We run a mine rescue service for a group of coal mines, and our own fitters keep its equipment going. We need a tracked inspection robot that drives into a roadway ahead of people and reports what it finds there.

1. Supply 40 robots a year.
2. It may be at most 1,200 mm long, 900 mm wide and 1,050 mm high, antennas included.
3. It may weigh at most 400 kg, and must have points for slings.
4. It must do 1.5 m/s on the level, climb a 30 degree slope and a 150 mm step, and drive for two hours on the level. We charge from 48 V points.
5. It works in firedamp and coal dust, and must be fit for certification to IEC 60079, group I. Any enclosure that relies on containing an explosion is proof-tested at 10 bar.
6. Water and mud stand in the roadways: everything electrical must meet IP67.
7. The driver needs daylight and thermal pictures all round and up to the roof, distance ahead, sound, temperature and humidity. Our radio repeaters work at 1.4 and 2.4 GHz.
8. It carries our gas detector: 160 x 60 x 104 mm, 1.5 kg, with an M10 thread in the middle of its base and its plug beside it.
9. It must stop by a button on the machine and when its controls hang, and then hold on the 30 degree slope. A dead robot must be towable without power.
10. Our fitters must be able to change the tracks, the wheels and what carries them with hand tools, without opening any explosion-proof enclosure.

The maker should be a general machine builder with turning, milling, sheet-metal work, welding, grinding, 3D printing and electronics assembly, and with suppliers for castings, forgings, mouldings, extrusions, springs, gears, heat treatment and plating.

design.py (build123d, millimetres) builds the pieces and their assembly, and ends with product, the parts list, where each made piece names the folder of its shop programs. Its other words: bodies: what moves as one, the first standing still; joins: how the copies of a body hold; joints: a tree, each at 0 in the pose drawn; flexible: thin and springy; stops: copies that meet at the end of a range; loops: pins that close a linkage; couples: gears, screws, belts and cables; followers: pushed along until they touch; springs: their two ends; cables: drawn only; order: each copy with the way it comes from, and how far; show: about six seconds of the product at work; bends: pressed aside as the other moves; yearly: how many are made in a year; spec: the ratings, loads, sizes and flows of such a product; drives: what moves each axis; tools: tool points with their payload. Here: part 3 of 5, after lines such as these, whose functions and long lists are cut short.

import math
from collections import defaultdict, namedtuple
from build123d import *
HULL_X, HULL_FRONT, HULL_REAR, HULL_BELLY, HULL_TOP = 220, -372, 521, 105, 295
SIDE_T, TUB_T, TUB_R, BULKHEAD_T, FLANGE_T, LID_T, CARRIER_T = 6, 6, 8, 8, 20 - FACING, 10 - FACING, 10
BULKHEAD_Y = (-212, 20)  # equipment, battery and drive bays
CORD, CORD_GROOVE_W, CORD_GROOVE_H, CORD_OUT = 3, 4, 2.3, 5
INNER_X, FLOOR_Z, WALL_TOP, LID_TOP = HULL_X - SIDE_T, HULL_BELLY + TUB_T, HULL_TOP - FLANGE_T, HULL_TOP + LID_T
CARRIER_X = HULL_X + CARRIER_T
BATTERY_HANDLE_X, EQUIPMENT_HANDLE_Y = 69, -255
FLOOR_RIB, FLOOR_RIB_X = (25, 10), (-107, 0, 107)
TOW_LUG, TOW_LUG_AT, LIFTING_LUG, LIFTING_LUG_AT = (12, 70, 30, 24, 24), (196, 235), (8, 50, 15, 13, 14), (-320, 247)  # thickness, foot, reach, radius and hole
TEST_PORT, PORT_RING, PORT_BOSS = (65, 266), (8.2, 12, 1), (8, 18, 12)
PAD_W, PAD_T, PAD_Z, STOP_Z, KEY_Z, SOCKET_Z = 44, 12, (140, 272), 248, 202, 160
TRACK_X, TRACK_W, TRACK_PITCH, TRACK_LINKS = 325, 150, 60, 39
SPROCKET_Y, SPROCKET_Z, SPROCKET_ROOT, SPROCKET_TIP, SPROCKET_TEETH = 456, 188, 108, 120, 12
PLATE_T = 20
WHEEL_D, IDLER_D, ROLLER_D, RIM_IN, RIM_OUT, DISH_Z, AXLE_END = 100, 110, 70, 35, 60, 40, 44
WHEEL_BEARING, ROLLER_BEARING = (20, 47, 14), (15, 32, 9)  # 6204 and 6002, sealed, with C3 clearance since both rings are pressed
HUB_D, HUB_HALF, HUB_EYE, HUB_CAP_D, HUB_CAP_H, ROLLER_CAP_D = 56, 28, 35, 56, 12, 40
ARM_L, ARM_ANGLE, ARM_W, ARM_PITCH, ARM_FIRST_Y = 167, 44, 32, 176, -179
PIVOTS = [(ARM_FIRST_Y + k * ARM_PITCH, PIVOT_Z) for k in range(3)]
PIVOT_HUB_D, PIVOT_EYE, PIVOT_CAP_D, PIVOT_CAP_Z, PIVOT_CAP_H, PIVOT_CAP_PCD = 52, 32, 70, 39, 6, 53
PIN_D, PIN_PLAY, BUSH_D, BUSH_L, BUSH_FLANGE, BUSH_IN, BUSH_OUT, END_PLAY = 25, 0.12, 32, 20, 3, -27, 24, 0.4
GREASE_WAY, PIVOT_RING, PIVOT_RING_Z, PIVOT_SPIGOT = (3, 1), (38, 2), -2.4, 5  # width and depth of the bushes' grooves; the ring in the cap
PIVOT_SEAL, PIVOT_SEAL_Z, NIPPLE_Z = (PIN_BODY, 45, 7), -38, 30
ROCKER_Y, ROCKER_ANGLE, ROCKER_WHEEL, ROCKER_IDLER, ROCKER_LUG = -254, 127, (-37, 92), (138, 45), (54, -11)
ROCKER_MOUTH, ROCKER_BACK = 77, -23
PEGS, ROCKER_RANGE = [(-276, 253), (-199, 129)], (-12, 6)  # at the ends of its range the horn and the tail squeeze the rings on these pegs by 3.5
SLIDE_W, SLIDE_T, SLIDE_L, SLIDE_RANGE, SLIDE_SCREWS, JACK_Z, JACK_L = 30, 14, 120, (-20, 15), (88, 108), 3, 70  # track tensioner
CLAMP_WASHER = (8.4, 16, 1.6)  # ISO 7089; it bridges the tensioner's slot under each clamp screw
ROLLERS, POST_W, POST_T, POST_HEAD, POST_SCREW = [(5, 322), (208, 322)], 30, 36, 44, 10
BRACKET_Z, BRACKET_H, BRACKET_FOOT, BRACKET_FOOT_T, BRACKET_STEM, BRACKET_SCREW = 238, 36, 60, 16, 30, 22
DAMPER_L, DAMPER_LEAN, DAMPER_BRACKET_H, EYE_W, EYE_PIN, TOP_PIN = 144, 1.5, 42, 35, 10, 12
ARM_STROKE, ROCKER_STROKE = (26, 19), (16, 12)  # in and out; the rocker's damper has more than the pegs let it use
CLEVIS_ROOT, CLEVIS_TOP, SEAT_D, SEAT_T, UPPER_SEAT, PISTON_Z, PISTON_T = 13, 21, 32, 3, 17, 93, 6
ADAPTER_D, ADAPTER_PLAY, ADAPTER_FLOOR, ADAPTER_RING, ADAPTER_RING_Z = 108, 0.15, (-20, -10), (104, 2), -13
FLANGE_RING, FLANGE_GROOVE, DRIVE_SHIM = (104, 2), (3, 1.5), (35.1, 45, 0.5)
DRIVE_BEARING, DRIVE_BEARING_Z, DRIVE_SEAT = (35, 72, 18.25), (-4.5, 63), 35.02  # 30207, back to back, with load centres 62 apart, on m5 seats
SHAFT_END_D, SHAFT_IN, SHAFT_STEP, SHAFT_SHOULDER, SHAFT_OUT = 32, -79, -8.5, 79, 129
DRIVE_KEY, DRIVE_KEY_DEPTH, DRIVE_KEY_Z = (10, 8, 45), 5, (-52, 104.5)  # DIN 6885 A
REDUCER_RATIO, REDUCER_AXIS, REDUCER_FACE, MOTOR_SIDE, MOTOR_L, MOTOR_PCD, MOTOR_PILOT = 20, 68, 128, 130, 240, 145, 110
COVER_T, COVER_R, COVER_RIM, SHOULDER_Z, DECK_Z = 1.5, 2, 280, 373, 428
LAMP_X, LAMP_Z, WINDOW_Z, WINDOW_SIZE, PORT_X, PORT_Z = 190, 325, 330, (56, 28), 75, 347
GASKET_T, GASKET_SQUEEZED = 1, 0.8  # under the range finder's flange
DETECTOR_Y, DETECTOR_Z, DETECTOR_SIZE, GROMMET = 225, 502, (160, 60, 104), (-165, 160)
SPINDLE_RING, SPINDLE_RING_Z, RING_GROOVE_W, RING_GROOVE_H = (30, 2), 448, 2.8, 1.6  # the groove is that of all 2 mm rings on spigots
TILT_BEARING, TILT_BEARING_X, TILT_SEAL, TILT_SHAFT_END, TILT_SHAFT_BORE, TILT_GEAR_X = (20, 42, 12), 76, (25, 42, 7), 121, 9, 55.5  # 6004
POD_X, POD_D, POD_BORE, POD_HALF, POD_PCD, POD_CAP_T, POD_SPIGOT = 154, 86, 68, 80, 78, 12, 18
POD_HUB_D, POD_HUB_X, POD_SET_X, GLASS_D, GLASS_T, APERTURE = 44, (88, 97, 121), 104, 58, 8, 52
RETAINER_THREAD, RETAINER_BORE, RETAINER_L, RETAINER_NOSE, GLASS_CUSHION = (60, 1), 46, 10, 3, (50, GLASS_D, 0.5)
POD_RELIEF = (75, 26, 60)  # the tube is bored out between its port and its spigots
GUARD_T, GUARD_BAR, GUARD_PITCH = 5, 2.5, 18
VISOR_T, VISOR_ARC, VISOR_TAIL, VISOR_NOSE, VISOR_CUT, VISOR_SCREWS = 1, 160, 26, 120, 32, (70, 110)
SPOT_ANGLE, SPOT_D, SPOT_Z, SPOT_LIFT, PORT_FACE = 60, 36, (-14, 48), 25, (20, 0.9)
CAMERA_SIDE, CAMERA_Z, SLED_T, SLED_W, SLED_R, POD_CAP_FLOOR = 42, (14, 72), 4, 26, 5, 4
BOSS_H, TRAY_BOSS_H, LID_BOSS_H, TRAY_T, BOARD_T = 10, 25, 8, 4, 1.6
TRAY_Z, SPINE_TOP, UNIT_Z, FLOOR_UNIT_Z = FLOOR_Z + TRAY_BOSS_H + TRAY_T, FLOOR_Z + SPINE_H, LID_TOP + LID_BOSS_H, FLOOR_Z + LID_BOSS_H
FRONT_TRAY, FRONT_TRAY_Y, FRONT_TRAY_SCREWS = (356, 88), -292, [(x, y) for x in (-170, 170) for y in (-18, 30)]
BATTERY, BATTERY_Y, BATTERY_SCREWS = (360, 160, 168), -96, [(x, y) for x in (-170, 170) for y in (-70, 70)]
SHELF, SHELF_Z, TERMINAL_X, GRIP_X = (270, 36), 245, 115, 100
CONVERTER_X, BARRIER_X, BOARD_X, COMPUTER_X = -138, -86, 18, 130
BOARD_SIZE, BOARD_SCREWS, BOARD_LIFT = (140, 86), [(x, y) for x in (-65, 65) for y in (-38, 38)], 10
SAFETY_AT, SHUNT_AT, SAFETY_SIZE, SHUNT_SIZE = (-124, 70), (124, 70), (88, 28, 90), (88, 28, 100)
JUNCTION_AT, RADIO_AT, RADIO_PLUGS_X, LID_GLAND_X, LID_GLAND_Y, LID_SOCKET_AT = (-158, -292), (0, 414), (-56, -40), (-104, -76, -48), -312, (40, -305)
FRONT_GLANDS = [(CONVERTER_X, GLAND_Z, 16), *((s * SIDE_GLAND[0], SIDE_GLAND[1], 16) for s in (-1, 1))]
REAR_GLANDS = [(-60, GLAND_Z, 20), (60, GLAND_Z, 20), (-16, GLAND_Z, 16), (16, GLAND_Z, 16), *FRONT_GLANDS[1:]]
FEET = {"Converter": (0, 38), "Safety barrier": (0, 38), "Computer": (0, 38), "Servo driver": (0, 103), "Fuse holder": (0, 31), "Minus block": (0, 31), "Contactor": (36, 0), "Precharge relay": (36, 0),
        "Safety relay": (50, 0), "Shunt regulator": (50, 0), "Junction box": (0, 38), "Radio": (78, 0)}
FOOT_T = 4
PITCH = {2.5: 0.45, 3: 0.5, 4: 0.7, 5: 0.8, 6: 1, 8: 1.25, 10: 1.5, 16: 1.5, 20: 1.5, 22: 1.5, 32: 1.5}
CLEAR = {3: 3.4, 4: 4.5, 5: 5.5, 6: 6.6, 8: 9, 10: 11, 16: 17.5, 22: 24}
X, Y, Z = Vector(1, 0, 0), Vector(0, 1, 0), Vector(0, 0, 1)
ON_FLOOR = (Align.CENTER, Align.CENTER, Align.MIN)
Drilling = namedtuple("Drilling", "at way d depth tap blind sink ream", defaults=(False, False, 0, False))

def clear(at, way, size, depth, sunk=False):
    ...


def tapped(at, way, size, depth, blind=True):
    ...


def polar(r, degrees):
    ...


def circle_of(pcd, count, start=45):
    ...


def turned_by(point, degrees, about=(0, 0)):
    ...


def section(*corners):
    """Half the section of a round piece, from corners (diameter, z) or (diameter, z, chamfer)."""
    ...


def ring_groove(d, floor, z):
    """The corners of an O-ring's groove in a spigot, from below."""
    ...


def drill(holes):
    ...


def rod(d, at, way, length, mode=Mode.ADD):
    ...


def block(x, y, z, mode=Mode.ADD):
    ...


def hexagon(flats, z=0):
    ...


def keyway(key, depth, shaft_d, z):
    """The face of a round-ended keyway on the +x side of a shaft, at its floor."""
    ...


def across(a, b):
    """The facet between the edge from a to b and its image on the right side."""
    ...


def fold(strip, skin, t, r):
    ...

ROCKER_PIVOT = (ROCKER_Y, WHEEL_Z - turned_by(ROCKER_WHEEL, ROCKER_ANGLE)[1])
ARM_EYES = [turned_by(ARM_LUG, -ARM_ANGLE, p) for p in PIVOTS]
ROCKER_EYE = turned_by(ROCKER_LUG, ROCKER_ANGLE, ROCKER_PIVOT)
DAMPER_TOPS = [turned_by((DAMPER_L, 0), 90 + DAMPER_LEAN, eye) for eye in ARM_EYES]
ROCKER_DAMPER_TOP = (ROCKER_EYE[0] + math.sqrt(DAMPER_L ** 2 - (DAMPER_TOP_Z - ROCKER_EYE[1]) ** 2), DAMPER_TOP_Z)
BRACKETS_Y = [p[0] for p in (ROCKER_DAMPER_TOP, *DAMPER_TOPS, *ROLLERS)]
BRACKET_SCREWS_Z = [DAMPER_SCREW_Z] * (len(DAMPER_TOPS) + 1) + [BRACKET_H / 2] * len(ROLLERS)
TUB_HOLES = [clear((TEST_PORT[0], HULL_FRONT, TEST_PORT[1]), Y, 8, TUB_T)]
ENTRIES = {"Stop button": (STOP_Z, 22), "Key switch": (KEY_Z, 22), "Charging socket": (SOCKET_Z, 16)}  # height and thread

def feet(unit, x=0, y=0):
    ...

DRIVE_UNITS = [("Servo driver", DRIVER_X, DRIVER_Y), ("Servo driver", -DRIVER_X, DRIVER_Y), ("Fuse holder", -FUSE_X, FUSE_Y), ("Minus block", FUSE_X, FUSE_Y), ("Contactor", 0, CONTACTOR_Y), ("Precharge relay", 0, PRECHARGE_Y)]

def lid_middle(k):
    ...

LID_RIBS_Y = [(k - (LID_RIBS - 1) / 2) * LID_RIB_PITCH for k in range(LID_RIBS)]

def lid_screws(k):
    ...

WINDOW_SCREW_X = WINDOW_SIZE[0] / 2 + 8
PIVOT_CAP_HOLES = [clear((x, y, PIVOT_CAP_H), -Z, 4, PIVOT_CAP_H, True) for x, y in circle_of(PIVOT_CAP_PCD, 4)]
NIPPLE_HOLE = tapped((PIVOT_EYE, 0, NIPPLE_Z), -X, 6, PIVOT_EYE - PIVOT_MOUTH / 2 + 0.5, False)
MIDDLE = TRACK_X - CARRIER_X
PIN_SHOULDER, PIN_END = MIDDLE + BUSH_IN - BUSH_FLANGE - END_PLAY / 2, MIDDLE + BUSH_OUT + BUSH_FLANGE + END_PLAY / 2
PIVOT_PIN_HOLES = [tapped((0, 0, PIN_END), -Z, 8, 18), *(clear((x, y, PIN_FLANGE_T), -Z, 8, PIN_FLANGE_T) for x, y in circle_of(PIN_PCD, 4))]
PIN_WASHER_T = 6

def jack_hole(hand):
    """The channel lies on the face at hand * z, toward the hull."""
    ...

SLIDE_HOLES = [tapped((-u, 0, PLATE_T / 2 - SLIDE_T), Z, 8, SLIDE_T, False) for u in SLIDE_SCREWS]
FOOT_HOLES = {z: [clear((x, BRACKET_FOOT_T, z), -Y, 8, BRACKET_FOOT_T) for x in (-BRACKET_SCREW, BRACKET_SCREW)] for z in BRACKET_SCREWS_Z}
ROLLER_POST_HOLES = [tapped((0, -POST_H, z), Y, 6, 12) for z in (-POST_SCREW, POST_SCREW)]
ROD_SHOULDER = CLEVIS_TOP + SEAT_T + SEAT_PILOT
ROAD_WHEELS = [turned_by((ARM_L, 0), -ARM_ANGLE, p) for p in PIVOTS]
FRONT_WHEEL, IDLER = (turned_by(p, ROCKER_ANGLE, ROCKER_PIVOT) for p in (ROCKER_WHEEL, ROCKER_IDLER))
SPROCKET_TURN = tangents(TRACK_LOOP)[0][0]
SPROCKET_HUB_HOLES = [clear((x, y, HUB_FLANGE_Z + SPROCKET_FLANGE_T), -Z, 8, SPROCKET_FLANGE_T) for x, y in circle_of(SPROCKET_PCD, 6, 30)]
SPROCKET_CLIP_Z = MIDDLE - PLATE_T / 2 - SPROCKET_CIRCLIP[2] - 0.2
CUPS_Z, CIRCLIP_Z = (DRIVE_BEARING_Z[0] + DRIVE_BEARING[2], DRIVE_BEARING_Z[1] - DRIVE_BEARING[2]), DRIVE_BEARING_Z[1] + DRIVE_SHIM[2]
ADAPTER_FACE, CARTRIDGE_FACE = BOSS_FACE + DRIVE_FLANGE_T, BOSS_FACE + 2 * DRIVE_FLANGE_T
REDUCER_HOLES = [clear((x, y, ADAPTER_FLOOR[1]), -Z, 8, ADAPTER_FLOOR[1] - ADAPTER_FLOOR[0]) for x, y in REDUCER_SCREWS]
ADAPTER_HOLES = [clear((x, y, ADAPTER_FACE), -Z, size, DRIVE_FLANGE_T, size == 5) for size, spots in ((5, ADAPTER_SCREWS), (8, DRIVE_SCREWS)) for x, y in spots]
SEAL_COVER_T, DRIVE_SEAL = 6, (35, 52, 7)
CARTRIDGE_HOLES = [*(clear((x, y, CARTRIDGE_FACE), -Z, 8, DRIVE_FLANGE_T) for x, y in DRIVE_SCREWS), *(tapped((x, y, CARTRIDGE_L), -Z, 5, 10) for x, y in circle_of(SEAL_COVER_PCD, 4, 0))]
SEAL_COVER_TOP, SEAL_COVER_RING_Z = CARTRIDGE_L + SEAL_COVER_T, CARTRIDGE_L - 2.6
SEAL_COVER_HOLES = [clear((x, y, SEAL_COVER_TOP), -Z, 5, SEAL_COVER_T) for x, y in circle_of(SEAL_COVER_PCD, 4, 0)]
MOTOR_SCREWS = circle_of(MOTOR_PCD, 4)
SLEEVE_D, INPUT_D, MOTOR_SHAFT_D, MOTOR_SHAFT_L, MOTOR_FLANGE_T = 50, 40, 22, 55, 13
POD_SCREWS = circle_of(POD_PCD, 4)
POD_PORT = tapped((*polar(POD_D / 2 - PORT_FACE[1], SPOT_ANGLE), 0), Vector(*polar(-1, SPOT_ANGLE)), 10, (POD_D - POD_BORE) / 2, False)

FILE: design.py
POD_TUBE_HOLES = [POD_PORT, *(tapped((x, y, s * POD_HALF), -Z * s, 4, 10) for s in (1, -1) for x, y in POD_SCREWS)]
POD_HUB_HOLES = [tapped((-POD_HUB_D / 2, 0, POD_SET_X), X, 6, POD_HUB_D / 2 - 8, False)]
POD_END_HOLES = [clear((x, y, POD_CAP_T), -Z, 4, POD_CAP_T) for x, y in POD_SCREWS]
POD_BEZEL_HOLES = [*POD_END_HOLES, *(tapped((*polar(POD_D / 2, a), POD_CAP_T / 2), Vector(*polar(-1, a)), 3, 6) for a in VISOR_SCREWS)]
SLED_SCREWS, CAMERA_SCREWS = [(-6.5, -5), (6.5, -5)], (26, 60)
POD_CAP_HOLES = [*POD_END_HOLES, *(tapped((x, y, -POD_CAP_FLOOR), Z, 4, 8) for x, y in SLED_SCREWS)]
POD_RING, POD_RING_Z, COVER_RING = (64, 2), -3, (68, 2)  # beyond the ring, 13 of each spigot is flame path
GLASS_Z, SPOT_STEM = POD_CAP_T - 4, 10
RETAINER_Z = GLASS_Z - GLASS_T - GLASS_CUSHION[2]
BEZEL_THREAD_Z, RETAINER_THREAD_Z = (-POD_SPIGOT, RETAINER_Z - 2), (RETAINER_Z - RETAINER_NOSE, RETAINER_Z - RETAINER_L)
RETAINER_HOLES = [Drilling(Vector(x, y, RETAINER_Z - RETAINER_L), Z, 2.5, 3) for x, y in circle_of(52.5, 2, 0)]


def make_pod_tube():
    d, near, far = POD_RELIEF
    half = [(POD_D, POD_HALF, 0.4), (POD_BORE, POD_HALF, 0.6), (POD_BORE, far), (d, far), (d, near), (POD_BORE, near)]
    with BuildPart() as tube:
        revolve(section(*half, *((c[0], -c[1], *c[2:]) for c in half[::-1])))
        rod(POD_HUB_D + 0.1, (0, 0, 0), X, POD_D, Mode.SUBTRACT)
        rod(PORT_FACE[0], POD_PORT.at, -POD_PORT.way, 2, Mode.SUBTRACT)
        drill(POD_TUBE_HOLES)
    return tube.part


def make_pod_hub():
    """Along z, at its distance from the pan axis; the seal runs on its nose."""
    d, (nose, shoulder, end) = TILT_BEARING[0], POD_HUB_X
    with BuildPart() as hub:
        revolve(section((d, nose, 0.4), (TILT_SEAL[0], nose, 0.6), (TILT_SEAL[0], shoulder), (POD_HUB_D, shoulder, 0.8), (POD_HUB_D, end, 0.6), (d, end, 0.5)))
        drill(POD_HUB_HOLES)
    return hub.part


def pod_spigot():
    d = POD_BORE - 0.08
    return [(d, -POD_SPIGOT, 0.6), *ring_groove(d, POD_BORE - 2 * RING_GROOVE_H, POD_RING_Z), (d, 0), (POD_D, 0, 0.4), (POD_D, POD_CAP_T, 0.4)]


def make_pod_bezel():
    """Its lip holds the window against an explosion inside, and the retainer against a blow from outside; the cement only seals."""
    thread, (mouth, end) = RETAINER_THREAD[0], BEZEL_THREAD_Z
    with BuildPart() as bezel:
        revolve(section(*pod_spigot(), (APERTURE, POD_CAP_T, 2.5), (APERTURE, GLASS_Z), (GLASS_D + 0.2, GLASS_Z), (GLASS_D + 0.2, RETAINER_Z), (thread + 0.4, RETAINER_Z), (thread + 0.4, end), (thread, end), (thread, mouth)))
        drill(POD_BEZEL_HOLES)
    return bezel.part


def make_window_retainer():
    """It is screwed against the window's cushion with a pin spanner."""
    thread, nose, (neck, back) = RETAINER_THREAD[0], GLASS_D - 0.4, RETAINER_THREAD_Z
    with BuildPart() as ring:
        revolve(section((RETAINER_BORE, back, 0.4), (thread, back, 0.6), (thread, neck, 0.6), (nose, neck), (nose, RETAINER_Z, 0.3), (RETAINER_BORE, RETAINER_Z, 0.4)))
        drill(RETAINER_HOLES)
    return ring.part


GUARD_HOLES = [clear((x, y, GUARD_T), -Z, 4, GUARD_T) for x, y in POD_SCREWS]


def make_window_guard():
    """Its bars take the 7 J of the impact test with 2 of set, and stand 4 clear of the germanium."""
    with BuildPart() as guard:
        with BuildSketch():
            Circle(POD_D / 2)
            Circle(APERTURE / 2, mode=Mode.SUBTRACT)
            with PolarLocations(GUARD_PITCH / 2, 4, 45):
                Rectangle(GUARD_BAR, APERTURE)
        extrude(amount=GUARD_T)
        drill(GUARD_HOLES)
    return guard.part


def make_pod_cap():
    with BuildPart() as cap:
        revolve(section(*pod_spigot(), (0, POD_CAP_T), (0, -POD_CAP_FLOOR), (GLASS_D + 0.2, -POD_CAP_FLOOR), (GLASS_D + 0.2, -POD_SPIGOT, 0.4)))
        drill(POD_CAP_HOLES)
    return cap.part


def make_spot_lamp():
    """It stands on its hollow stem along z, and shines along +x; a nut on the stem locks its aim."""
    with BuildPart() as lamp:
        with BuildSketch(Plane.XZ.shift_origin((0, 0, SPOT_LIFT))):
            Polygon((SPOT_Z[0], 0), (SPOT_Z[0], SPOT_D / 2 - 5), (SPOT_Z[0] + 5, SPOT_D / 2), (SPOT_Z[1], SPOT_D / 2), (SPOT_Z[1], SPOT_D / 2 - 3), (SPOT_Z[1] - 5, SPOT_D / 2 - 3), (SPOT_Z[1] - 5, 0), align=None)
        revolve(axis=Axis((0, 0, SPOT_LIFT), X))
        rod(10, (0, 0, -SPOT_STEM), Z, SPOT_STEM + SPOT_LIFT - SPOT_D / 2 + 3)
    return lamp.part


def make_spot_lens():
    with BuildPart() as lens:
        rod(SPOT_D - 6, (SPOT_Z[1] - 5, 0, SPOT_LIFT), X, 3)
    return lens.part


def make_blanking_plug():
    with BuildPart() as plug:
        revolve(section((0, -SPOT_STEM), (10, -SPOT_STEM, 0.6), (10, 0), (14, 0), (14, 3, 0.5), (0, 3)))
        extrude(hexagon(5, 3), 4, dir=-Z, mode=Mode.SUBTRACT)
    return plug.part

def make_window():
    with BuildPart() as glass:
        revolve(section((0, 0), (GLASS_D, 0, 0.4), (GLASS_D, GLASS_T, 0.4), (0, GLASS_T)))
    return glass.part


VISOR_R, VISOR_SCREW_Z = POD_D / 2, POD_HALF + POD_CAP_T / 2
VISOR_CUT_Y = VISOR_R * math.cos(math.radians(35))


def make_visor():
    outer, side = VISOR_R + VISOR_T, math.tan(math.radians(VISOR_CUT))
    with BuildPart() as visor:
        with BuildSketch(Plane.XY.offset(VISOR_TAIL)):
            Circle(outer)
            Circle(VISOR_R, mode=Mode.SUBTRACT)
            Polygon((0, 0), polar(POD_D, 90 - VISOR_ARC / 2), (0, 2 * POD_D), polar(POD_D, 90 + VISOR_ARC / 2), align=None, mode=Mode.INTERSECT)
        extrude(amount=VISOR_NOSE - VISOR_TAIL)
        with BuildSketch(Plane.YZ):
            Polygon((VISOR_CUT_Y, VISOR_NOSE), (0, VISOR_NOSE), (0, VISOR_NOSE - VISOR_CUT_Y * side), align=None)
        extrude(amount=POD_D, both=True, mode=Mode.SUBTRACT)
        for a in VISOR_SCREWS:
            rod(CLEAR[3], (0, 0, VISOR_SCREW_Z), Vector(*polar(1, a)), POD_D, Mode.SUBTRACT)
    return visor.part


SLED_Y, SLED_BACK = -CAMERA_SIDE / 2 - SLED_T, POD_CAP_FLOOR - POD_HALF
SLED = [across((SLED_W / 2, SLED_Y, SLED_BACK), (SLED_W / 2, SLED_Y, CAMERA_Z[1] - 4)), across((SLED_W / 2, 4, SLED_BACK), (SLED_W / 2, SLED_Y, SLED_BACK))]


def make_camera_sled():
    """It reaches out from the pod's cap, and is thick so that the beat of the tracks doesn't set the camera ringing."""
    with BuildPart() as sled:
        fold(SLED, SLED, SLED_T, SLED_R)
        for x, y in SLED_SCREWS:
            rod(CLEAR[4], (x, y, SLED_BACK), Z, SLED_T, Mode.SUBTRACT)
        for z in CAMERA_SCREWS:
            rod(CLEAR[3], (0, SLED_Y, z), Y, SLED_T, Mode.SUBTRACT)
    return sled.part


def make_camera(lens, lamps=0):
    with BuildPart() as camera:
        with BuildSketch(Plane.XY.offset(CAMERA_Z[0])):
            RectangleRounded(CAMERA_SIDE, CAMERA_SIDE, 4)
        extrude(amount=CAMERA_Z[1] - CAMERA_Z[0] - 4)
        revolve(section((0, CAMERA_Z[1] - 4), (lens, CAMERA_Z[1] - 4), (lens, POD_HALF - 2, 1), (lens - 6, POD_HALF - 2), (lens - 12, POD_HALF - 6), (0, POD_HALF - 5)))
        for x, y in circle_of(lens - 16, lamps):
            rod(5, (x, y, POD_HALF - 7), Z, 5)
        block((-7, 7), (-4, 4), (CAMERA_Z[0] - 2, CAMERA_Z[0]))
        for z in CAMERA_SCREWS:
            rod(3, (0, -CAMERA_SIDE / 2, z), Y, 7, Mode.SUBTRACT)
    return camera.part


# ================================================================ Electrics
TRAY_UNITS = {"Converter": CONVERTER_X, "Safety barrier": BARRIER_X, "Computer": COMPUTER_X}
FRONT_TRAY_HOLES = [*(tapped((x, y, TRAY_T), -Z, 4, TRAY_T, False) for unit in TRAY_UNITS.items() for x, y in feet(*unit)), *(tapped((BOARD_X + x, y, TRAY_T), -Z, 3, TRAY_T, False) for x, y in BOARD_SCREWS)]


def make_equipment_tray():
    with BuildPart() as plate:
        with BuildSketch():
            RectangleRounded(*FRONT_TRAY, 6)
            with Locations(*FRONT_TRAY_SCREWS):
                Circle(CLEAR[6] / 2, mode=Mode.SUBTRACT)
            with Locations((BOARD_X, 0)):
                RectangleRounded(BOARD_SIZE[0] - 24, BOARD_SIZE[1] - 24, 6, mode=Mode.SUBTRACT)
        extrude(amount=TRAY_T)
        drill(FRONT_TRAY_HOLES)
    return plate.part


def make_supply_board():
    with BuildPart() as board:
        with BuildSketch():
            Rectangle(*BOARD_SIZE)
            with Locations(*BOARD_SCREWS):
                Circle(3.2 / 2, mode=Mode.SUBTRACT)
        extrude(amount=BOARD_T)
    return board.part


def make_unit(name, size, sockets=(), fins=0):
    """A bought unit in a case with two feet. Sockets are (middle, size); fins are the number of cooling grooves in its top."""
    (w, l, h), (fx, fy) = size, FEET[name]
    with BuildPart() as unit:
        with BuildSketch():
            Rectangle(max(2 * fx + 12, 16), max(2 * fy + 12, 16))
            with Locations(*feet(name)):
                Circle(CLEAR[4] / 2, mode=Mode.SUBTRACT)
        extrude(amount=FOOT_T)
        with BuildSketch():
            RectangleRounded(w, l, 4)
            with Locations(*feet(name)):
                Rectangle(12, 12, mode=Mode.SUBTRACT)
        extrude(amount=h)
        if fins:
            with Locations((0, 0, h - 6)), GridLocations((w - 14) / (fins - 1), 0, fins, 1):
                Box(4, l, 6, align=ON_FLOOR, mode=Mode.SUBTRACT)
        for middle, box in sockets:
            with Locations(middle):
                Box(*box)
    return unit.part


def make_contactor():
    with BuildPart() as contactor:
        with BuildSketch():
            SlotCenterToCenter(2 * FEET["Contactor"][0], 16)
            with Locations(*feet("Contactor")):
                Circle(CLEAR[4] / 2, mode=Mode.SUBTRACT)
        extrude(amount=FOOT_T)
        revolve(section((0, 0), (56, 0), (56, 58, 3), (0, 58)))
        for s in (1, -1):
            rod(14, (s * 14, 0, 58), Z, 14)
    return contactor.part


def make_battery():
    """Its terminals and plugs stand on shelves that are open to the top, and it has two sunk grips."""
    (w, l, h), shelf = BATTERY, SHELF_Z - FLOOR_Z - BOSS_H
    with BuildPart() as pack:
        with BuildSketch():
            RectangleRounded(w, l, 6)
            with Locations(*BATTERY_SCREWS):
                Circle(CLEAR[6] / 2, mode=Mode.SUBTRACT)
        extrude(amount=h)
        with Locations(*((x, y, FOOT_T) for x, y in BATTERY_SCREWS)):
            Box(21, 21, h, align=ON_FLOOR, mode=Mode.SUBTRACT)
        block((-SHELF[0] / 2, SHELF[0] / 2), (l / 2 - SHELF[1], l / 2), (shelf, h), Mode.SUBTRACT)
        block((-w / 2, CONVERTER_X + 25), (-l / 2, SHELF[1] - l / 2), (shelf, h), Mode.SUBTRACT)
        for s in (1, -1):
            rod(20, (s * TERMINAL_X, (l - SHELF[1]) / 2, shelf), Z, 8)
            block((s * GRIP_X - 26, s * GRIP_X + 26), (-40, 40), (h - 32, h), Mode.SUBTRACT)
            rod(10, (s * GRIP_X, -40, h - 6), Y, 80)
        for (x, z, _), s in (*((p, 1) for p in REAR_GLANDS[2:4]), (FRONT_GLANDS[0], -1)):
            rod(16, (x, s * (l / 2 - SHELF[1]), z - FLOOR_Z - BOSS_H), Y * s, 12)
    return pack.part


def make_stop_button():
    with BuildPart() as button:
        revolve(section((0, -34), (20, -34), (20, -16), (22, -16), (22, 0), (32, 0), (32, 8, 1), (18, 8), (18, 16), (40, 16), (40, 26, 5), (0, 26)))
    return button.part


def make_key_switch():
    with BuildPart() as switch:
        revolve(section((0, -34), (20, -34), (20, -16), (22, -16), (22, 0), (32, 0), (32, 8, 1), (22, 8), (22, 18, 1), (0, 18)))
        block((-1, 1), (-4, 4), (10, 18), Mode.SUBTRACT)
    return switch.part


def make_charging_socket():
    with BuildPart() as socket:
        extrude(hexagon(24), 6, dir=Z)
        revolve(section((0, -16), (16, -16, 0.8), (16, 6), (21, 6), (21, 20, 2), (0, 20)))
    return socket.part


def make_lamp():
    with BuildPart() as lamp:
        revolve(section((0, -12), (16, -12, 0.8), (16, 0), (36, 0), (36, 8, 2.5), (25, 8), (25, 4), (0, 4)))
    return lamp.part


def make_lamp_lens():
    with BuildPart() as lens:
        revolve(section((0, 4), (25, 4), (25, 9, 1.5), (0, 9)))
    return lens.part


FINDER_FLANGE, FINDER_FACE = (WINDOW_SIZE[0] + 28, WINDOW_SIZE[1] + 6, 3), GASKET_SQUEEZED + COVER_T + 1


def make_range_finder():
    """Its window stands in the nose; z = 0 is its flange's face."""
    with BuildPart() as finder:
        with BuildSketch():
            RectangleRounded(*FINDER_FLANGE)
        extrude(amount=-FOOT_T)
        for s in (1, -1):
            rod(CLEAR[3], (s * WINDOW_SCREW_X, 0, 0), -Z, FOOT_T, Mode.SUBTRACT)
        with BuildSketch():
            RectangleRounded(WINDOW_SIZE[0] + 4, WINDOW_SIZE[1] + 6, 3)
        extrude(amount=-15)
        with BuildSketch():
            RectangleRounded(*WINDOW_SIZE, 2)
        extrude(amount=FINDER_FACE)
        for s in (1, -1):
            rod(16, (s * 12, 0, FINDER_FACE), -Z, 0.6, Mode.SUBTRACT)
    return finder.part


def make_finder_gasket():
    with BuildPart() as gasket:
        with BuildSketch():
            RectangleRounded(*FINDER_FLANGE)
            RectangleRounded(WINDOW_SIZE[0] + 0.2, WINDOW_SIZE[1] + 0.2, 2, mode=Mode.SUBTRACT)
            with GridLocations(2 * WINDOW_SCREW_X, 0, 2, 1):
                Circle(CLEAR[3] / 2, mode=Mode.SUBTRACT)
        extrude(amount=GASKET_T)
    return gasket.part


def make_nose_probe(head):
    with BuildPart() as probe:
        revolve(section((0, -14), (12, -14, 0.8), (12, 0), (head, 0), (head, 6, 1.5), (head - 8, 6), (head - 8, 4), (0, 4)))
    return probe.part


def make_antenna(height):
    coil = height - 280
    with BuildPart() as antenna:
        extrude(hexagon(22), 14, dir=Z)
        revolve(section((0, -16), (16, -16, 0.8), (16, 14), (19, 14), (19, 76, 1), (12, 76), (12, 84), (14, 84), (14, coil, 2), (4, coil), (4, height - 42), (9, height - 42), (9, height, 3), (0, height)))
    return antenna.part


DISPLAY, DISPLAY_Z, ALARM_X, DETECTOR_SOCKET_X = (130, 24), 78, -58, 55
DETECTOR_FLUTES, FLUTE, DETECTOR_END = 4, (1.5, 5, 11), 5  # depth, width and pitch of the flutes between the end plates


def make_gas_detector():
    w, l, h = DETECTOR_SIZE
    with BuildPart() as detector:
        with BuildSketch():
            RectangleRounded(w, l, 6)
        extrude(amount=h)
        block((6 - w / 2, w / 2 - 6), (-l / 2, 1 - l / 2), (8, h - 8), Mode.SUBTRACT)
        with Locations((0, 1 - l / 2, 34)), GridLocations(24, 0, 4, 1):
            Box(12, 2, 12)
        with Locations((0, 0, h / 2)), GridLocations(w, FLUTE[2], 2, DETECTOR_FLUTES):
            Box(2 * FLUTE[0], FLUTE[1], h - 2 * DETECTOR_END, mode=Mode.SUBTRACT)
        rod(16, (-w / 2 + 26, 0, h), Z, 8)
        rod(14, (DETECTOR_SOCKET_X, 0, 0), -Z, 10)
        rod(10, (0, 0, 0), Z, 16, Mode.SUBTRACT)
    return detector.part


def make_detector_display():
    with BuildPart() as display:
        block((-DISPLAY[0] / 2, DISPLAY[0] / 2), (-DETECTOR_SIZE[1] / 2 - 0.5, 1 - DETECTOR_SIZE[1] / 2), (DISPLAY_Z - DISPLAY[1] / 2, DISPLAY_Z + DISPLAY[1] / 2))
    return display.part


def make_detector_alarm():
    with BuildPart() as alarm:
        revolve(section((0, 0), (20, 0), (20, -20, 4), (0, -20)))
    return alarm.part


# ================================================================ Standard parts
SOCKET_HEAD = {3: (5.5, 2.5), 4: (7, 3), 5: (8.5, 4), 6: (10, 5), 8: (13, 6), 10: (16, 8)}  # head and key
BUTTON_HEAD = {3: (5.7, 1.65, 2), 4: (7.6, 2.2, 2.5), 5: (9.5, 2.75, 3), 8: (14, 4.4, 5)}


def make_screw(standard, d, length):
    tip = [(0, -length), (d, -length, min(0.12 * d, 0.6))]
    with BuildPart() as screw:
        if standard == "ISO4762":
            revolve(section(*tip, (d, 0), (SOCKET_HEAD[d][0], 0), (SOCKET_HEAD[d][0], d, d / 10), (0, d)))
            extrude(hexagon(SOCKET_HEAD[d][1], d), 0.55 * d, dir=-Z, mode=Mode.SUBTRACT)
        elif standard == "ISO10642":
            revolve(section(*tip, (d, -0.62 * d), (2.24 * d, 0), (0, 0)))
            extrude(hexagon(SOCKET_HEAD[d][1] - 1), 0.44 * d, dir=-Z, mode=Mode.SUBTRACT)
        elif standard == "ISO7380":
            head, high, key = BUTTON_HEAD[d]
            revolve(section(*tip, (d, 0), (head, 0), (head, 0.15 * high), (0.9 * head, 0.4 * high), (0.68 * head, 0.76 * high), (0.42 * head, high), (0, high)))
            extrude(hexagon(key, high), 0.6 * high, dir=-Z, mode=Mode.SUBTRACT)
        elif standard == "ISO4026":
            revolve(section(*tip, (d, 0), (0, 0)))
            extrude(hexagon(d / 2), 0.39 * length, dir=-Z, mode=Mode.SUBTRACT)
        else:
            revolve(section(*tip, (d, 0), (0, 0)))
            extrude(hexagon(SOCKET_HEAD[d][0]), 0.66 * d, dir=Z)
    return screw.part


SHOULDER_SCREW = {10: (8, 13, 16, 7, 5), 12: (10, 16, 18, 9, 6)}  # ISO 7379: thread and its length, head and its height, key


def make_shoulder_screw(d, length):
    size, tail, head, high, key = SHOULDER_SCREW[d]
    with BuildPart() as screw:
        revolve(section((0, -length - tail), (size, -length - tail, 0.6), (size, -length), (d - 0.04, -length), (d - 0.04, 0), (head, 0), (head, high, 0.8), (0, high)))
        extrude(hexagon(key, high), 0.55 * high, dir=-Z, mode=Mode.SUBTRACT)
    return screw.part


def make_nut(d, flats, high, collar=0):
    with BuildPart() as nut:
        extrude(hexagon(flats), high, dir=Z)
        if collar:
            revolve(section((0, high), (flats - 0.8, high), (flats - 2.6, high + collar), (0, high + collar)))
        rod(d, (0, 0, 0), Z, high + collar, Mode.SUBTRACT)
    return nut.part


def make_ring(bore, d, high, edge=0.3):
    """A washer, boss, seal or bearing ring that stands on z = 0."""
    with BuildPart() as ring:
        revolve(section((bore, 0, edge), (d, 0, edge), (d, high, edge), (bore, high, edge)))
    return ring.part


def make_bearing_ring(bearing, outer):
    bore, d, width = bearing
    race = bore + 0.32 * (d - bore)
    return make_ring(race + 0.6, d, width) if outer else make_ring(bore, race, width)


def make_shaft_seal(bore, d, high):
    """DIN 3760; its lip is drawn a little into the shaft."""
    with BuildPart() as seal:
        revolve(section((d, 0, 0.4), (d, high, 0.4), (bore + 1, high), (bore + 1, high / 2 + 1), (bore - 0.3, high / 2 - 0.5), (bore + 2, 1), (bore + 4, 1), (bore + 4, high - 2), (d - 4, high - 2), (d - 4, 0)))
    return seal.part


def make_o_ring(bore, cord):
    with BuildPart() as ring:
        Torus((bore + cord) / 2, cord / 2)
    return ring.part


def make_key(key):
    with BuildPart() as bar:
        extrude(keyway(key, 0, 0, 0), key[1])
    return bar.part


def make_spacer(d, flats, high, stud):
    with BuildPart() as spacer:
        extrude(hexagon(flats), high, dir=Z)
        rod(d, (0, 0, 0), -Z, stud)
        rod(d, (0, 0, high), -Z, min(9, high - 3), Mode.SUBTRACT)
    return spacer.part


def make_weld_stud():
    with BuildPart() as stud:
        revolve(section((0, 0), (3, 0), (3, 10, 0.4), (0, 10)))
    return stud.part


GLANDS = {16: (19, 8, 25, 9), 20: (24, 8, 27, 12)}  # across flats, length of thread, height and bore


def make_gland(d):  # the insert that seals and grips the cable is left out
    flats, thread, high, bore = GLANDS[d]
    with BuildPart() as gland:
        extrude(hexagon(flats), 3.5, dir=Z)
        revolve(section((0, -thread), (d, -thread), (d, 5.5), (flats + 2, 5.5), (flats + 2, high - 6), (flats - 4, high), (0, high)))
        rod(bore, (0, 0, -thread), Z, thread + high, Mode.SUBTRACT)
    return gland.part


def make_pin(d, length, edge=0.4):
    """A dowel or a disc magnet that stands on z = 0."""
    with BuildPart() as pin:
        revolve(section((0, 0), (d, 0, edge), (d, length, edge), (0, length)))
    return pin.part


def make_circlip(groove, d, t):
    with BuildPart() as clip:
        with BuildSketch():
            with Locations((1, 0)):
                Circle(d / 2 - 1)
            Circle(groove / 2, mode=Mode.SUBTRACT)
            Rectangle(d, 4, align=(Align.MAX, Align.CENTER), mode=Mode.SUBTRACT)
        extrude(amount=t)
    return clip.part


def make_nipple():
    with BuildPart() as nipple:
        extrude(hexagon(7), 3, dir=Z)
        revolve(section((0, -5.5), (6, -5.5, 0.5), (6, 3), (4.6, 4), (4.6, 5.5), (6.5, 7), (6.5, 8), (4, 10), (0, 10)))
    return nipple.part


def make_grommet():
    with BuildPart() as grommet:
        revolve(section((7.4, -COVER_T - 2), (16, -COVER_T - 2, 0.8), (16, -COVER_T), (11, -COVER_T), (11, 0), (16, 0), (16, 2, 0.8), (7.4, 2)))
    return grommet.part


# ================================================================ Where each copy stands, what it moves with, and when it goes in
PLACES, BODIES = defaultdict(list), {"hull": []}
JOINS, JOINTS, STOPS, LOOPS, COUPLES, FOLLOWERS, SPRINGS, BENDS, DRIVES, ORDER = [], [], [], [], [], [], [], [], [], []
SIDES = {"left": 1, "right": -1}
SCREW_NAMES = {"ISO4762": "Cap screw", "ISO10642": "Countersunk screw", "ISO7380": "Button screw", "ISO4026": "Set screw", "ISO4017": "Hexagon bolt"}
SCREWS = {}


def listed(v):
    return [round(c, 4) for c in Vector(v)]


def frame(at, z, x=None):
    return Location(Plane(at, x_dir=x, z_dir=z))


def sideways(x, at=(0, 0), turn=0):
    """The frame of a plate that is drawn as seen from the left."""
    return frame((x, *at), X, Y) * Rot(0, 0, turn)


def way(place, v=Z):
    return (place * Pos(v)).position - place.position


def place(piece, where, body="hull"):
    PLACES[piece].append(where)
    BODIES.setdefault(body, []).append(name := f"{piece}-{len(PLACES[piece])}")
    return name


def put(steps, names, come=None, travel=150):
    """come: the way the copies come from, or a list of moves from their place outward."""
    how = {"path": [listed(v) for v in come]} if isinstance(come, list) else {"from": listed(come), "travel": travel} if come else {}
    steps.append({"put": names, **how})


def fit(steps, piece, where, body="hull", come=None, travel=150, join=None, to=()):
    """Places one copy, or a list of them, and puts it in: from its own +z unless told otherwise."""
    many = where if isinstance(where, list) else [where]
    names = [place(piece, w, body) for w in many]
    put(steps, names, (come or way(many[0])) if steps else None, travel)
    JOINS.extend([name, other, join] for name in names for other in to)
    return names if isinstance(where, list) else names[0]


# Every screw is set in thread-locking compound, which also seals the threaded entries; the joins don't list it
def screws(steps, standard, d, length, where, body="hull", travel=150, come=None):
    SCREWS[piece := f"{SCREW_NAMES[standard]} M{d}x{length}"] = (standard, d, length)
    return fit(steps, piece, where, body, come, travel)


def at_holes(where, holes, lift=0):
    return [where * frame(h.at - h.way * lift, -h.way) for h in holes]


def at_spots(where, spots, z):
    return [where * Pos(x, y, z) for x, y in spots]


def aside(steps, name, built, come, travel=300):
    steps.append({"group": name, "steps": built})
    put(steps, ["@" + name], come, travel)


def bearing(steps, kind, where, shaft, housing, come, rings=("inner ring", "outer ring")):
    """shaft and housing are (copy, body)."""
    names = [place(f"{kind} {ring}", where, body) for ring, (_, body) in zip(rings, (shaft, housing))]
    put(steps, names, come)
    JOINS.extend([name, seat, "press"] for name, (seat, _) in zip(names, (shaft, housing)) if seat)
    return names


def hinge(name, on, at, axis=X, **more):
    JOINTS.append({"name": name, "type": "hinge", "on": on, "moves": name, "at": listed(at), "axis": listed(axis), **more})


# ---- Hull weldment: MAG fillet and corner welds
TUB_COPY = fit(ORDER, "Hull tub", Location())
WALLS = {s: fit(ORDER, "Hull side", sideways(s * (HULL_X - SIDE_T / 2) - SIDE_T / 2), come=X * s, join="weld", to=[TUB_COPY]) for s in (1, -1)}
BULKHEADS = [frame((0, BULKHEAD_Y[0] + BULKHEAD_T / 2, 0), -Y, X), frame((0, BULKHEAD_Y[1] + BULKHEAD_T / 2, 0), -Y, X)]
BULKHEAD_COPIES = [fit(ORDER, piece, where, come=Z, travel=200, join="weld", to=[TUB_COPY, *WALLS.values()]) for piece, where in zip(("Front bulkhead", "Rear bulkhead"), BULKHEADS)]
for piece, y, spots in (("Tray boss", FRONT_TRAY_Y, FRONT_TRAY_SCREWS), ("Weld boss", BATTERY_Y, BATTERY_SCREWS)):
    fit(ORDER, piece, at_spots(Pos(0, y), spots, FLOOR_Z), travel=200, join="weld", to=[TUB_COPY])
FLOOR_UNITS = [("Safety relay", *SAFETY_AT), ("Shunt regulator", *SHUNT_AT)]
fit(ORDER, "Floor boss", [p for unit in FLOOR_UNITS for p in at_spots(Location(), feet(*unit), FLOOR_Z)], travel=200, join="weld", to=[TUB_COPY])
fit(ORDER, "Floor rib", [Pos(x, sum(BULKHEAD_Y) / 2, FLOOR_Z) for x in FLOOR_RIB_X], travel=200, join="weld", to=[TUB_COPY, *BULKHEAD_COPIES])
fit(ORDER, "Floor spine", Location(), travel=200, join="weld", to=[TUB_COPY, BULKHEAD_COPIES[1]])
fit(ORDER, "Port boss", frame((TEST_PORT[0], HULL_FRONT + TUB_T, TEST_PORT[1]), Y), come=Z, join="weld", to=[TUB_COPY])  # it gives the test port nine threads
for s in (1, -1):
    fit(ORDER, "Drive boss", frame((s * CARRIER_X, SPROCKET_Y, SPROCKET_Z), X * s, Y * s), join="weld", to=[WALLS[s], TUB_COPY])
FLANGE = Pos(0, 0, WALL_TOP)
FLANGE_COPY = fit(ORDER, "Top flange", FLANGE, join="weld", to=[TUB_COPY, *WALLS.values(), *BULKHEAD_COPIES])
fit(ORDER, "Entry pad", frame((0, HULL_REAR, 0), Y, -X), join="weld", to=[TUB_COPY])
PEG_COPIES = {}
for s in (1, -1):
    plate = fit(ORDER, "Side carrier", sideways(s * (CARRIER_X - CARRIER_T / 2) - CARRIER_T / 2), come=X * s, join="weld", to=[WALLS[s]])
    PEG_COPIES[s] = fit(ORDER, "Stop peg", [frame((s * CARRIER_X, *at), X * s, Y) for at in PEGS], join="weld", to=[plate])
    fit(ORDER, "Lifting lug", frame((s * HULL_X, *LIFTING_LUG_AT), Y, X * s), come=X * s, join="weld", to=[WALLS[s]])
    fit(ORDER, "Tow lug", frame((s * TOW_LUG_AT[0], HULL_REAR, TOW_LUG_AT[1]), X, Y), come=Y, join="weld", to=[TUB_COPY])
for y, s, glands in ((BULKHEAD_Y[0], -1, FRONT_GLANDS), (BULKHEAD_Y[1], 1, REAR_GLANDS)):
    for x, z, size in glands:
        fit(ORDER, "Cable gland" if size == 16 else "Power gland", frame((x, y + s * BULKHEAD_T / 2, z), Y * s), come=[Y * s * 50, X * -0.25 * x, Z * 220])
fit(ORDER, "Port ring", at_holes(Location(), TUB_HOLES))
screws(ORDER, "ISO7380", 8, 20, at_holes(Location(), TUB_HOLES, PORT_RING[2]))  # it plugs the port for the pressure test
MOTOR_X = CARRIER_X + ADAPTER_FLOOR[0] - REDUCER_AXIS


def track_drive(name, s):
    """Motor, reducer and shaft cartridge of one side. Gives the frame of the shaft."""
    track, rotor, out = f"{name} track", f"{name} rotor", X * s
    fixed = frame((s * CARRIER_X, SPROCKET_Y, SPROCKET_Z), out, -Z * s)
    keyed, seat = frame(fixed.position, out, (0, *polar(1, SPROCKET_TURN))), frame(fixed.position, out, Y * s)
    wall, motor = Pos(0, 0, ADAPTER_FLOOR[0]), frame((s * MOTOR_X, SPROCKET_Y - REDUCER_FACE, SPROCKET_Z), Y, X)
    unit = []
    fit(unit, "Reducer adapter", seat)
    fit(unit, "Adapter seal", seat * Pos(0, 0, ADAPTER_RING_Z), come=-out)
    aside(ORDER, f"{name} adapter", unit, out)
    screws(ORDER, "ISO10642", 5, 16, at_holes(seat, ADAPTER_HOLES[:2]))  # they keep the gear motor in place while the cartridge is off
    reducer = [place("Reducer housing", fixed * wall), place("Reducer output", keyed * wall, track), place("Reducer input", motor, rotor)]
    servo = [place("Drive motor", motor), place("Drive rotor", motor, rotor)]
    unit = [{"put": reducer}]
    put(unit, servo, -Y)
    screws(unit, "ISO4762", 8, 25, at_spots(motor * Rot(180, 0, 0), MOTOR_SCREWS, MOTOR_FLANGE_T), travel=300)
    aside(ORDER, f"{name} gear motor", unit, [-out * 15, Z * 22.5, -out * 16, -Y * 27, Z * 200])
    screws(ORDER, "ISO4762", 8, 25, at_holes(seat, REDUCER_HOLES))
    unit = []
    shaft = fit(unit, "Drive shaft", keyed, track)
    inner = bearing(unit, "Drive bearing", keyed * Pos(0, 0, CUPS_Z[0]) * Rot(180, 0, 0), (shaft, track), (None, "hull"), out, ("cone", "cup"))
    cartridge = fit(unit, "Cartridge", seat, travel=220, join="press", to=inner[1:])
    bearing(unit, "Drive bearing", keyed * Pos(0, 0, CUPS_Z[1]), (shaft, track), (cartridge, "hull"), out, ("cone", "cup"))
    fit(unit, "Drive shim", keyed * Pos(0, 0, DRIVE_BEARING_Z[1]), track)  # chosen for 0.03 of end play
    fit(unit, "Drive circlip", keyed * Pos(0, 0, CIRCLIP_Z), track, join="snap", to=[shaft])
    lid_steps = []
    cover = fit(lid_steps, "Seal cover", seat)
    fit(lid_steps, "Spigot seal", seat * Pos(0, 0, SEAL_COVER_RING_Z), come=-out)
    aside(unit, f"{name} seal cover", lid_steps, out)
    screws(unit, "ISO4762", 5, 12, at_holes(seat, SEAL_COVER_HOLES))
    fit(unit, "Flange seal", seat * Pos(0, 0, ADAPTER_FACE + FLANGE_GROOVE[1] / 2), come=-out)
    fit(unit, "Drive seal", seat * Pos(0, 0, SEAL_COVER_TOP - DRIVE_SEAL[2]), join="press", to=[cover])
    fit(unit, "Drive key", [keyed * Pos(SHAFT_END_D / 2 - DRIVE_KEY_DEPTH, 0, z) for z in DRIVE_KEY_Z], track, come=way(keyed, X))
    aside(ORDER, f"{name} cartridge", unit, out)
    screws(ORDER, "ISO4762", 8, 30, at_holes(seat, CARTRIDGE_HOLES[:6]), travel=200)
    hinge(track, "hull", (s * TRACK_X, SPROCKET_Y, SPROCKET_Z))
    hinge(rotor, "hull", motor.position, Y)
    COUPLES.append({"follows": rotor, "drive": track, "ratio": s * REDUCER_RATIO, "between": [reducer[2], reducer[1]], "unit": True})
    DRIVES.append({"joint": track, "by": servo, "rated": 170, "peak": 340, "speed": 900, "brake": True})  # 9.55 N m x 20 x 0.9, and twice that at the driver's peak; 1.8 m/s
    return keyed


def sprocket_and_track(name, s, keyed):
    """The sprocket is laid between the track's horns, and both are pushed on together, with the outer discs off and the idler drawn back."""
    track, unit = f"{name} track", []
    hub = fit(unit, "Sprocket hub", keyed, track)
    sprocket = fit(unit, "Sprocket", keyed * Pos(0, 0, MIDDLE), track, come=-X * s)
    fit(unit, "Sprocket circlip", keyed * Pos(0, 0, SPROCKET_CLIP_Z), track, come=-X * s, join="snap", to=[hub])
    screws(unit, "ISO4762", 8, 25, at_holes(keyed, SPROCKET_HUB_HOLES), track)
    aside(ORDER, f"{name} sprocket", unit, X * s)
    belt = place("Track", sideways(s * TRACK_X))
    ORDER.append({"put": [belt], "in_place": "wound"})
    fit(ORDER, "Bright hub cap", keyed * Pos(0, 0, SHAFT_OUT + 1), track)
    screws(ORDER, "ISO10642", 8, 25, keyed * Pos(0, 0, SHAFT_OUT + 1 + HUB_CAP_H), track)
    return sprocket, belt


def axle_in(steps, kind, size, half, middle, housing, body):
    shaft = fit(steps, f"{kind} axle", middle, body)
    for turn in (0, 180):
        end = middle * Rot(turn, 0, 0)
        bearing(steps, f"{kind} bearing", end * Pos(0, 0, half - size[2]), (shaft, body), housing, way(end))
    hinge(body, housing[1], middle.position)


def wheels_on(steps, piece, middle, body):
    """Both discs turn with their axle, and carry no torque but the bearings' drag."""
    cap, d, length = ("Roller cap", 6, 20) if piece == "Return roller" else ("Hub cap" if piece == "Road wheel" else "Bright hub cap", 8, 25)
    for turn in (180, 0):
        end = middle * Rot(turn, 0, 0)
        disc = fit(steps, piece, end, body)
        fit(steps, cap, end * Pos(0, 0, DISH_Z), body)
        screws(steps, "ISO10642", d, length, end * Pos(0, 0, DISH_Z + HUB_CAP_H), body)
    return disc


def hub_in(steps, plate, middle, body, wheel_body):
    hub = fit(steps, "Wheel hub", middle, body, join="press", to=[plate])
    axle_in(steps, "Wheel", WHEEL_BEARING, HUB_HALF, middle, (hub, body), wheel_body)


def swing(pivot, eye, top, stroke):
    """The angles of an arm at which its damper is fully in and fully out."""
    r, reach = math.dist(pivot, eye), math.dist(pivot, top)
    corner = lambda length: math.degrees(math.acos((r * r + reach * reach - length * length) / (2 * r * reach)))
    sense = math.copysign(1, (eye[0] - pivot[0]) * (top[1] - pivot[1]) - (eye[1] - pivot[1]) * (top[0] - pivot[0]))
    return [round(sense * (corner(DAMPER_L) - corner(DAMPER_L + move)), 2) for move in (-stroke[0], stroke[1])]


def eye_at(pivot, eye, angle):
    return turned_by((eye[0] - pivot[0], eye[1] - pivot[1]), angle, pivot)


def lean(pivot, eye, top, ends):
    """How far a damper swings about its upper eye while the arm runs between its ends."""
    bearing_of = lambda p: math.degrees(math.atan2(p[1] - top[1], p[0] - top[0]))
    angles = [bearing_of(eye_at(pivot, eye, ends[0] + (ends[1] - ends[0]) * k / 20)) - bearing_of(eye) for k in range(21)]
    return [math.floor(10 * min(angles)) / 10, math.ceil(10 * max(angles)) / 10]


def suspension(s, body, kind, plate, steps, pivot, eye, top, ends, finish, rings=()):
    """Completes an arm with its pivot hub and spring unit, lets finish put its wheels on, and hangs it on its pin. An arm ends its travel in its damper, a rocker on the rings of its pegs."""
    out, x = X * s, s * TRACK_X
    middle, lower, upper = frame((x, *pivot), out, Y if kind == "Arm" else -Z), Vector(x, *eye), Vector(x, *top)
    hub = fit(steps, "Pivot hub", middle, body, join="press", to=[plate])
    for where in (middle * Pos(0, 0, BUSH_OUT), middle * Pos(0, 0, BUSH_IN) * Rot(180, 0, 0)):
        fit(steps, "Pivot bush", where, body, join="press", to=[hub])
    fit(steps, "Pivot seal", middle * Pos(0, 0, PIVOT_SEAL_Z), body, come=-out, join="press", to=[hub])
    fit(steps, "Grease nipple", at_holes(middle, [NIPPLE_HOLE]), body, travel=250)
    strut, damper, ram = frame(lower, upper - lower, X), f"{body} damper", f"{body} ram"
    halves = [place(f"{kind} damper body", strut, damper), place(f"{kind} damper rod", strut, ram)]
    unit = [{"put": halves}]
    if rings:
        stops = bends = [[ring, plate] for ring in rings]
    else:
        buffer = fit(unit, "Buffer", strut * Pos(0, 0, ROD_SHOULDER), ram, come=-way(strut), join="press", to=halves[1:])
        stops, bends = [[halves[0], buffer], halves], [[buffer, halves[0]]]
    spring = fit(unit, "Spring" if kind == "Arm" else "Rocker spring", strut * Pos(0, 0, CLEVIS_TOP + SEAT_T), ram, come=-way(strut))  # the clevis is screwed on with the spring held in a press
    fit(unit, "Spring seat", strut * Pos(0, 0, CLEVIS_TOP), ram, come=-way(strut))
    fit(unit, "Clevis", strut, ram, come=-way(strut))
    aside(steps, f"{body} spring unit", unit, way(strut))
    fit(steps, "Lower damper pin", frame(lower + out * EYE_W / 2, out), ram)
    fit(steps, "Lock nut M8", frame(lower - out * EYE_W / 2, -out), ram)
    discs = finish()
    aside(ORDER, body, steps, out)
    fit(ORDER, "Upper damper pin", frame(upper + out * EYE_W / 2, out))
    fit(ORDER, "Pin washer", middle * Pos(0, 0, PIN_END - MIDDLE))
    screws(ORDER, "ISO10642", 8, 20, middle * Pos(0, 0, PIN_END - MIDDLE + PIN_WASHER_T))
    unit = []
    fit(unit, "Pivot cap", middle * Pos(0, 0, PIVOT_CAP_Z), body)
    fit(unit, "Pivot cap seal", middle * Pos(0, 0, PIVOT_CAP_Z + PIVOT_RING_Z), body, come=-out)
    aside(ORDER, f"{body} cap", unit, out, 150)
    screws(ORDER, "ISO10642", 4, 12, at_holes(middle * Pos(0, 0, PIVOT_CAP_Z), PIVOT_CAP_HOLES), body)
    stroke = sorted(round(DAMPER_L - math.dist(eye_at(pivot, eye, end), top), 1) for end in ends)
    hinge(body, "hull", middle.position, range=sorted(ends))
    hinge(damper, "hull", upper, range=lean(pivot, eye, top, ends))
    JOINTS.append({"name": ram, "type": "slide", "on": damper, "moves": ram, "at": listed(lower), "axis": listed(way(strut)), "range": stroke})
    LOOPS.append({"between": [ram, body], "at": listed(lower), "axis": listed(X)})
    STOPS.extend({"joint": body, "at": end, "between": pair} for end, pair in zip(ends, stops))
    BENDS.extend(bends)
    SPRINGS.append({"copy": spring, "from": [ram, listed(lower + way(strut) * (CLEVIS_TOP + SEAT_T))], "to": [damper, listed(upper - way(strut) * UPPER_SEAT)]})
    return discs

def running_gear(name, s):
    """Everything that carries one track. Gives each wheel's joint and its outer disc."""
    out, x, discs = X * s, s * TRACK_X, {}
    on_track = lambda at: frame((x, *at), out, Y)
    on_carrier = lambda y: frame((s * CARRIER_X, y, BRACKET_Z), Z, -Y * s)
    pins = [frame((s * CARRIER_X, *p), out, Y) for p in (ROCKER_PIVOT, *PIVOTS)]
    fit(ORDER, "Pivot pin", pins)
    screws(ORDER, "ISO4762", 8, 20, [p for pin in pins for p in at_holes(pin, PIVOT_PIN_HOLES[1:])], travel=200)
    rings = [fit(ORDER, "Stop ring", on_track(at) * Pos(0, 0, -PLATE_T / 2), join="press", to=[peg]) for at, peg in zip(PEGS, PEG_COPIES[s])]
    fit(ORDER, "Damper bracket", [on_carrier(y) for y in BRACKETS_Y[:4]], come=out)
    for k, at in enumerate(ROLLERS):
        body, steps = f"{name} roller {k + 1}", []
        fit(steps, "Roller bracket", on_carrier(at[0]))
        post = fit(steps, "Roller post", sideways(x, at), come=Z)
        screws(steps, "ISO4762", 6, 45, at_holes(sideways(x, at), ROLLER_POST_HOLES, BRACKET_H))
        axle_in(steps, "Roller", ROLLER_BEARING, POST_T / 2, on_track(at), (post, "hull"), body)
        discs[body] = wheels_on(steps, "Return roller", on_track(at), body)
        aside(ORDER, body, steps, out)
    screws(ORDER, "ISO4762", 8, 25, [p for y, z in zip(BRACKETS_Y, BRACKET_SCREWS_Z) for p in at_holes(on_carrier(y), FOOT_HOLES[z])], travel=200)
    for k, pivot in enumerate(PIVOTS):
        body, wheel_body, steps = f"{name} arm {k + 1}", f"{name} wheel {k + 1}", []
        plate = fit(steps, "Swing arm", sideways(x, pivot, -ARM_ANGLE), body)
        hub_in(steps, plate, on_track(ROAD_WHEELS[k]), body, wheel_body)
        discs[wheel_body] = suspension(s, body, "Arm", plate, steps, pivot, ARM_EYES[k], DAMPER_TOPS[k], swing(pivot, ARM_EYES[k], DAMPER_TOPS[k], ARM_STROKE),
                                       lambda: wheels_on(steps, "Road wheel", on_track(ROAD_WHEELS[k]), wheel_body))
    body, slide_body, jack_body, front, idler = (f"{name} {part}" for part in ("rocker", "tensioner", "jack screw", "front wheel", "idler"))
    rocker, steps, carrier = sideways(x, ROCKER_PIVOT, ROCKER_ANGLE), [], []
    plate = fit(steps, f"{name.title()} rocker", rocker, body)
    hub_in(steps, plate, on_track(FRONT_WHEEL), body, front)
    slide_at = rocker * Pos(*ROCKER_IDLER) * Rot(90 + 90 * s, 0, 0)
    slide = fit(carrier, "Idler slide", slide_at, slide_body)
    hub_in(carrier, slide, on_track(IDLER), slide_body, idler)
    aside(steps, slide_body, carrier, -out)
    fit(steps, "Washer M8", at_holes(slide_at, SLIDE_HOLES, PLATE_T - SLIDE_T), slide_body)
    clamp = screws(steps, "ISO4762", 8, 20, at_holes(slide_at, SLIDE_HOLES, PLATE_T - SLIDE_T + CLAMP_WASHER[2]), slide_body)  # their heads face outboard
    nut_body = f"{name} jack nut"
    fit(steps, "Nut M8", at_holes(rocker, [jack_hole(-s)]), nut_body)
    jack_at = at_holes(rocker, [jack_hole(-s)], JACK_L - (ROCKER_IDLER[0] - SLIDE_L - ROCKER_BACK))[0]
    jack = screws(steps, "ISO4017", 8, JACK_L, jack_at, jack_body)
    discs[front], discs[idler] = suspension(s, body, "Rocker", plate, steps, ROCKER_PIVOT, ROCKER_EYE, ROCKER_DAMPER_TOP, ROCKER_RANGE,
                                            lambda: (wheels_on(steps, "Front wheel", on_track(FRONT_WHEEL), front), wheels_on(steps, "Idler wheel", on_track(IDLER), idler)), rings)
    push = listed(way(rocker, X))
    # The jack screw's range is that over which it pushes the slide; it can be run right out
    JOINTS.append({"name": jack_body, "type": "screw", "on": body, "moves": jack_body, "at": listed(jack_at.position), "axis": push, "pitch": PITCH[8], "range": [360 * v / PITCH[8] for v in SLIDE_RANGE],
                   "after": {nut_body: -360 * SLIDE_RANGE[1] / PITCH[8]}})
    JOINTS.append({"name": nut_body, "type": "screw", "on": jack_body, "moves": nut_body, "at": listed(jack_at.position), "axis": push, "pitch": PITCH[8], "range": [-360 * SLIDE_RANGE[1] / PITCH[8], 0]})
    JOINTS.append({"name": slide_body, "type": "slide", "on": body, "moves": slide_body, "at": [x, *IDLER], "axis": push, "range": list(SLIDE_RANGE), "holds_by": [clamp[0], plate]})
    FOLLOWERS.append({"joint": slide_body, "between": [slide, jack], "toward": -1})
    STOPS.extend({"joint": slide_body, "at": end, "between": [plate, screw]} for end, screw in zip(SLIDE_RANGE, clamp[::-1]))
    return discs


for name, s in SIDES.items():
    keyed, discs = track_drive(name, s), running_gear(name, s)
    sprocket, belt = sprocket_and_track(name, s, keyed)
    COUPLES.extend({"follows": joint, "drive": f"{name} track", "between": [disc, sprocket], "belt": belt} for joint, disc in discs.items())


# ---- Electrics in the hull, and the lids
def unit_on(steps, name, x, y, z, length=10):
    fit(steps, name, Pos(x, y, z), travel=200)
    screws(steps, "ISO4762", 4, length, at_spots(Location(), feet(name, x, y), z + FOOT_T), travel=200)


unit, BOARD = [], Pos(BOARD_X, FRONT_TRAY_Y, TRAY_Z + BOARD_LIFT)
fit(unit, "Equipment tray", Pos(0, FRONT_TRAY_Y, TRAY_Z - TRAY_T))
fit(unit, "Board spacer", at_spots(BOARD, BOARD_SCREWS, -BOARD_LIFT))
fit(unit, "Supply board", BOARD)
screws(unit, "ISO4762", 3, 6, at_spots(BOARD, BOARD_SCREWS, BOARD_T))
for piece, x in TRAY_UNITS.items():
    unit_on(unit, piece, x, FRONT_TRAY_Y, TRAY_Z, 8)
aside(ORDER, "equipment tray", unit, Z)
screws(ORDER, "ISO4762", 6, 12, at_spots(Pos(0, FRONT_TRAY_Y), FRONT_TRAY_SCREWS, TRAY_Z), travel=250)
for piece, x, y in DRIVE_UNITS:
    unit_on(ORDER, piece, x, y, SPINE_TOP)
for piece, x, y in FLOOR_UNITS:
    unit_on(ORDER, piece, x, y, FLOOR_UNIT_Z)
for piece, (z, _) in ENTRIES.items():
    fit(ORDER, piece, frame((0, HULL_REAR + PAD_T, z), Y, X))
fit(ORDER, "Battery", Pos(0, BATTERY_Y, FLOOR_Z + BOSS_H), travel=250)
screws(ORDER, "ISO4762", 6, 12, at_spots(Pos(0, BATTERY_Y), BATTERY_SCREWS, FLOOR_Z + BOSS_H + FOOT_T), travel=250)
LID_FITTINGS = [{"Lid handle": [frame((0, EQUIPMENT_HANDLE_Y, LID_TOP), -Y, X)], "Lid boss": at_spots(Location(), feet("Junction box", *JUNCTION_AT), LID_TOP)},
                {"Lid handle": [frame((s * BATTERY_HANDLE_X, lid_middle(1), LID_TOP), X, Y) for s in (1, -1)]},
                {"Lid rib": [frame((0, lid_middle(2) + y, LID_TOP), -Y, X) for y in LID_RIBS_Y], "Lid boss": at_spots(Location(), feet("Radio", *RADIO_AT), LID_TOP)}]
for k, bay in enumerate(("Equipment", "Battery", "Drive")):
    unit, where = [], Pos(0, lid_middle(k), HULL_TOP)
    fit(ORDER, f"{bay} lid seal", where * Pos(0, 0, -CORD_GROOVE_H / 2), join="glue", to=[FLANGE_COPY])  # IEC 60079-0 has the seal of a service lid fixed to one face
    plate = fit(unit, f"{bay} lid", where)
    for piece, places in LID_FITTINGS[k].items():
        fit(unit, piece, places, come=Z, join="weld", to=[plate])
    aside(ORDER, f"{bay.lower()} lid", unit, Z)
    screws(ORDER, "ISO4762", 8, 16, at_spots(where, lid_screws(k), LID_T))
fit(ORDER, "Cable gland", [Pos(x, LID_GLAND_Y, LID_TOP) for x in LID_GLAND_X])
LID_SOCKET = frame((*LID_SOCKET_AT, LID_TOP), Z, Y)
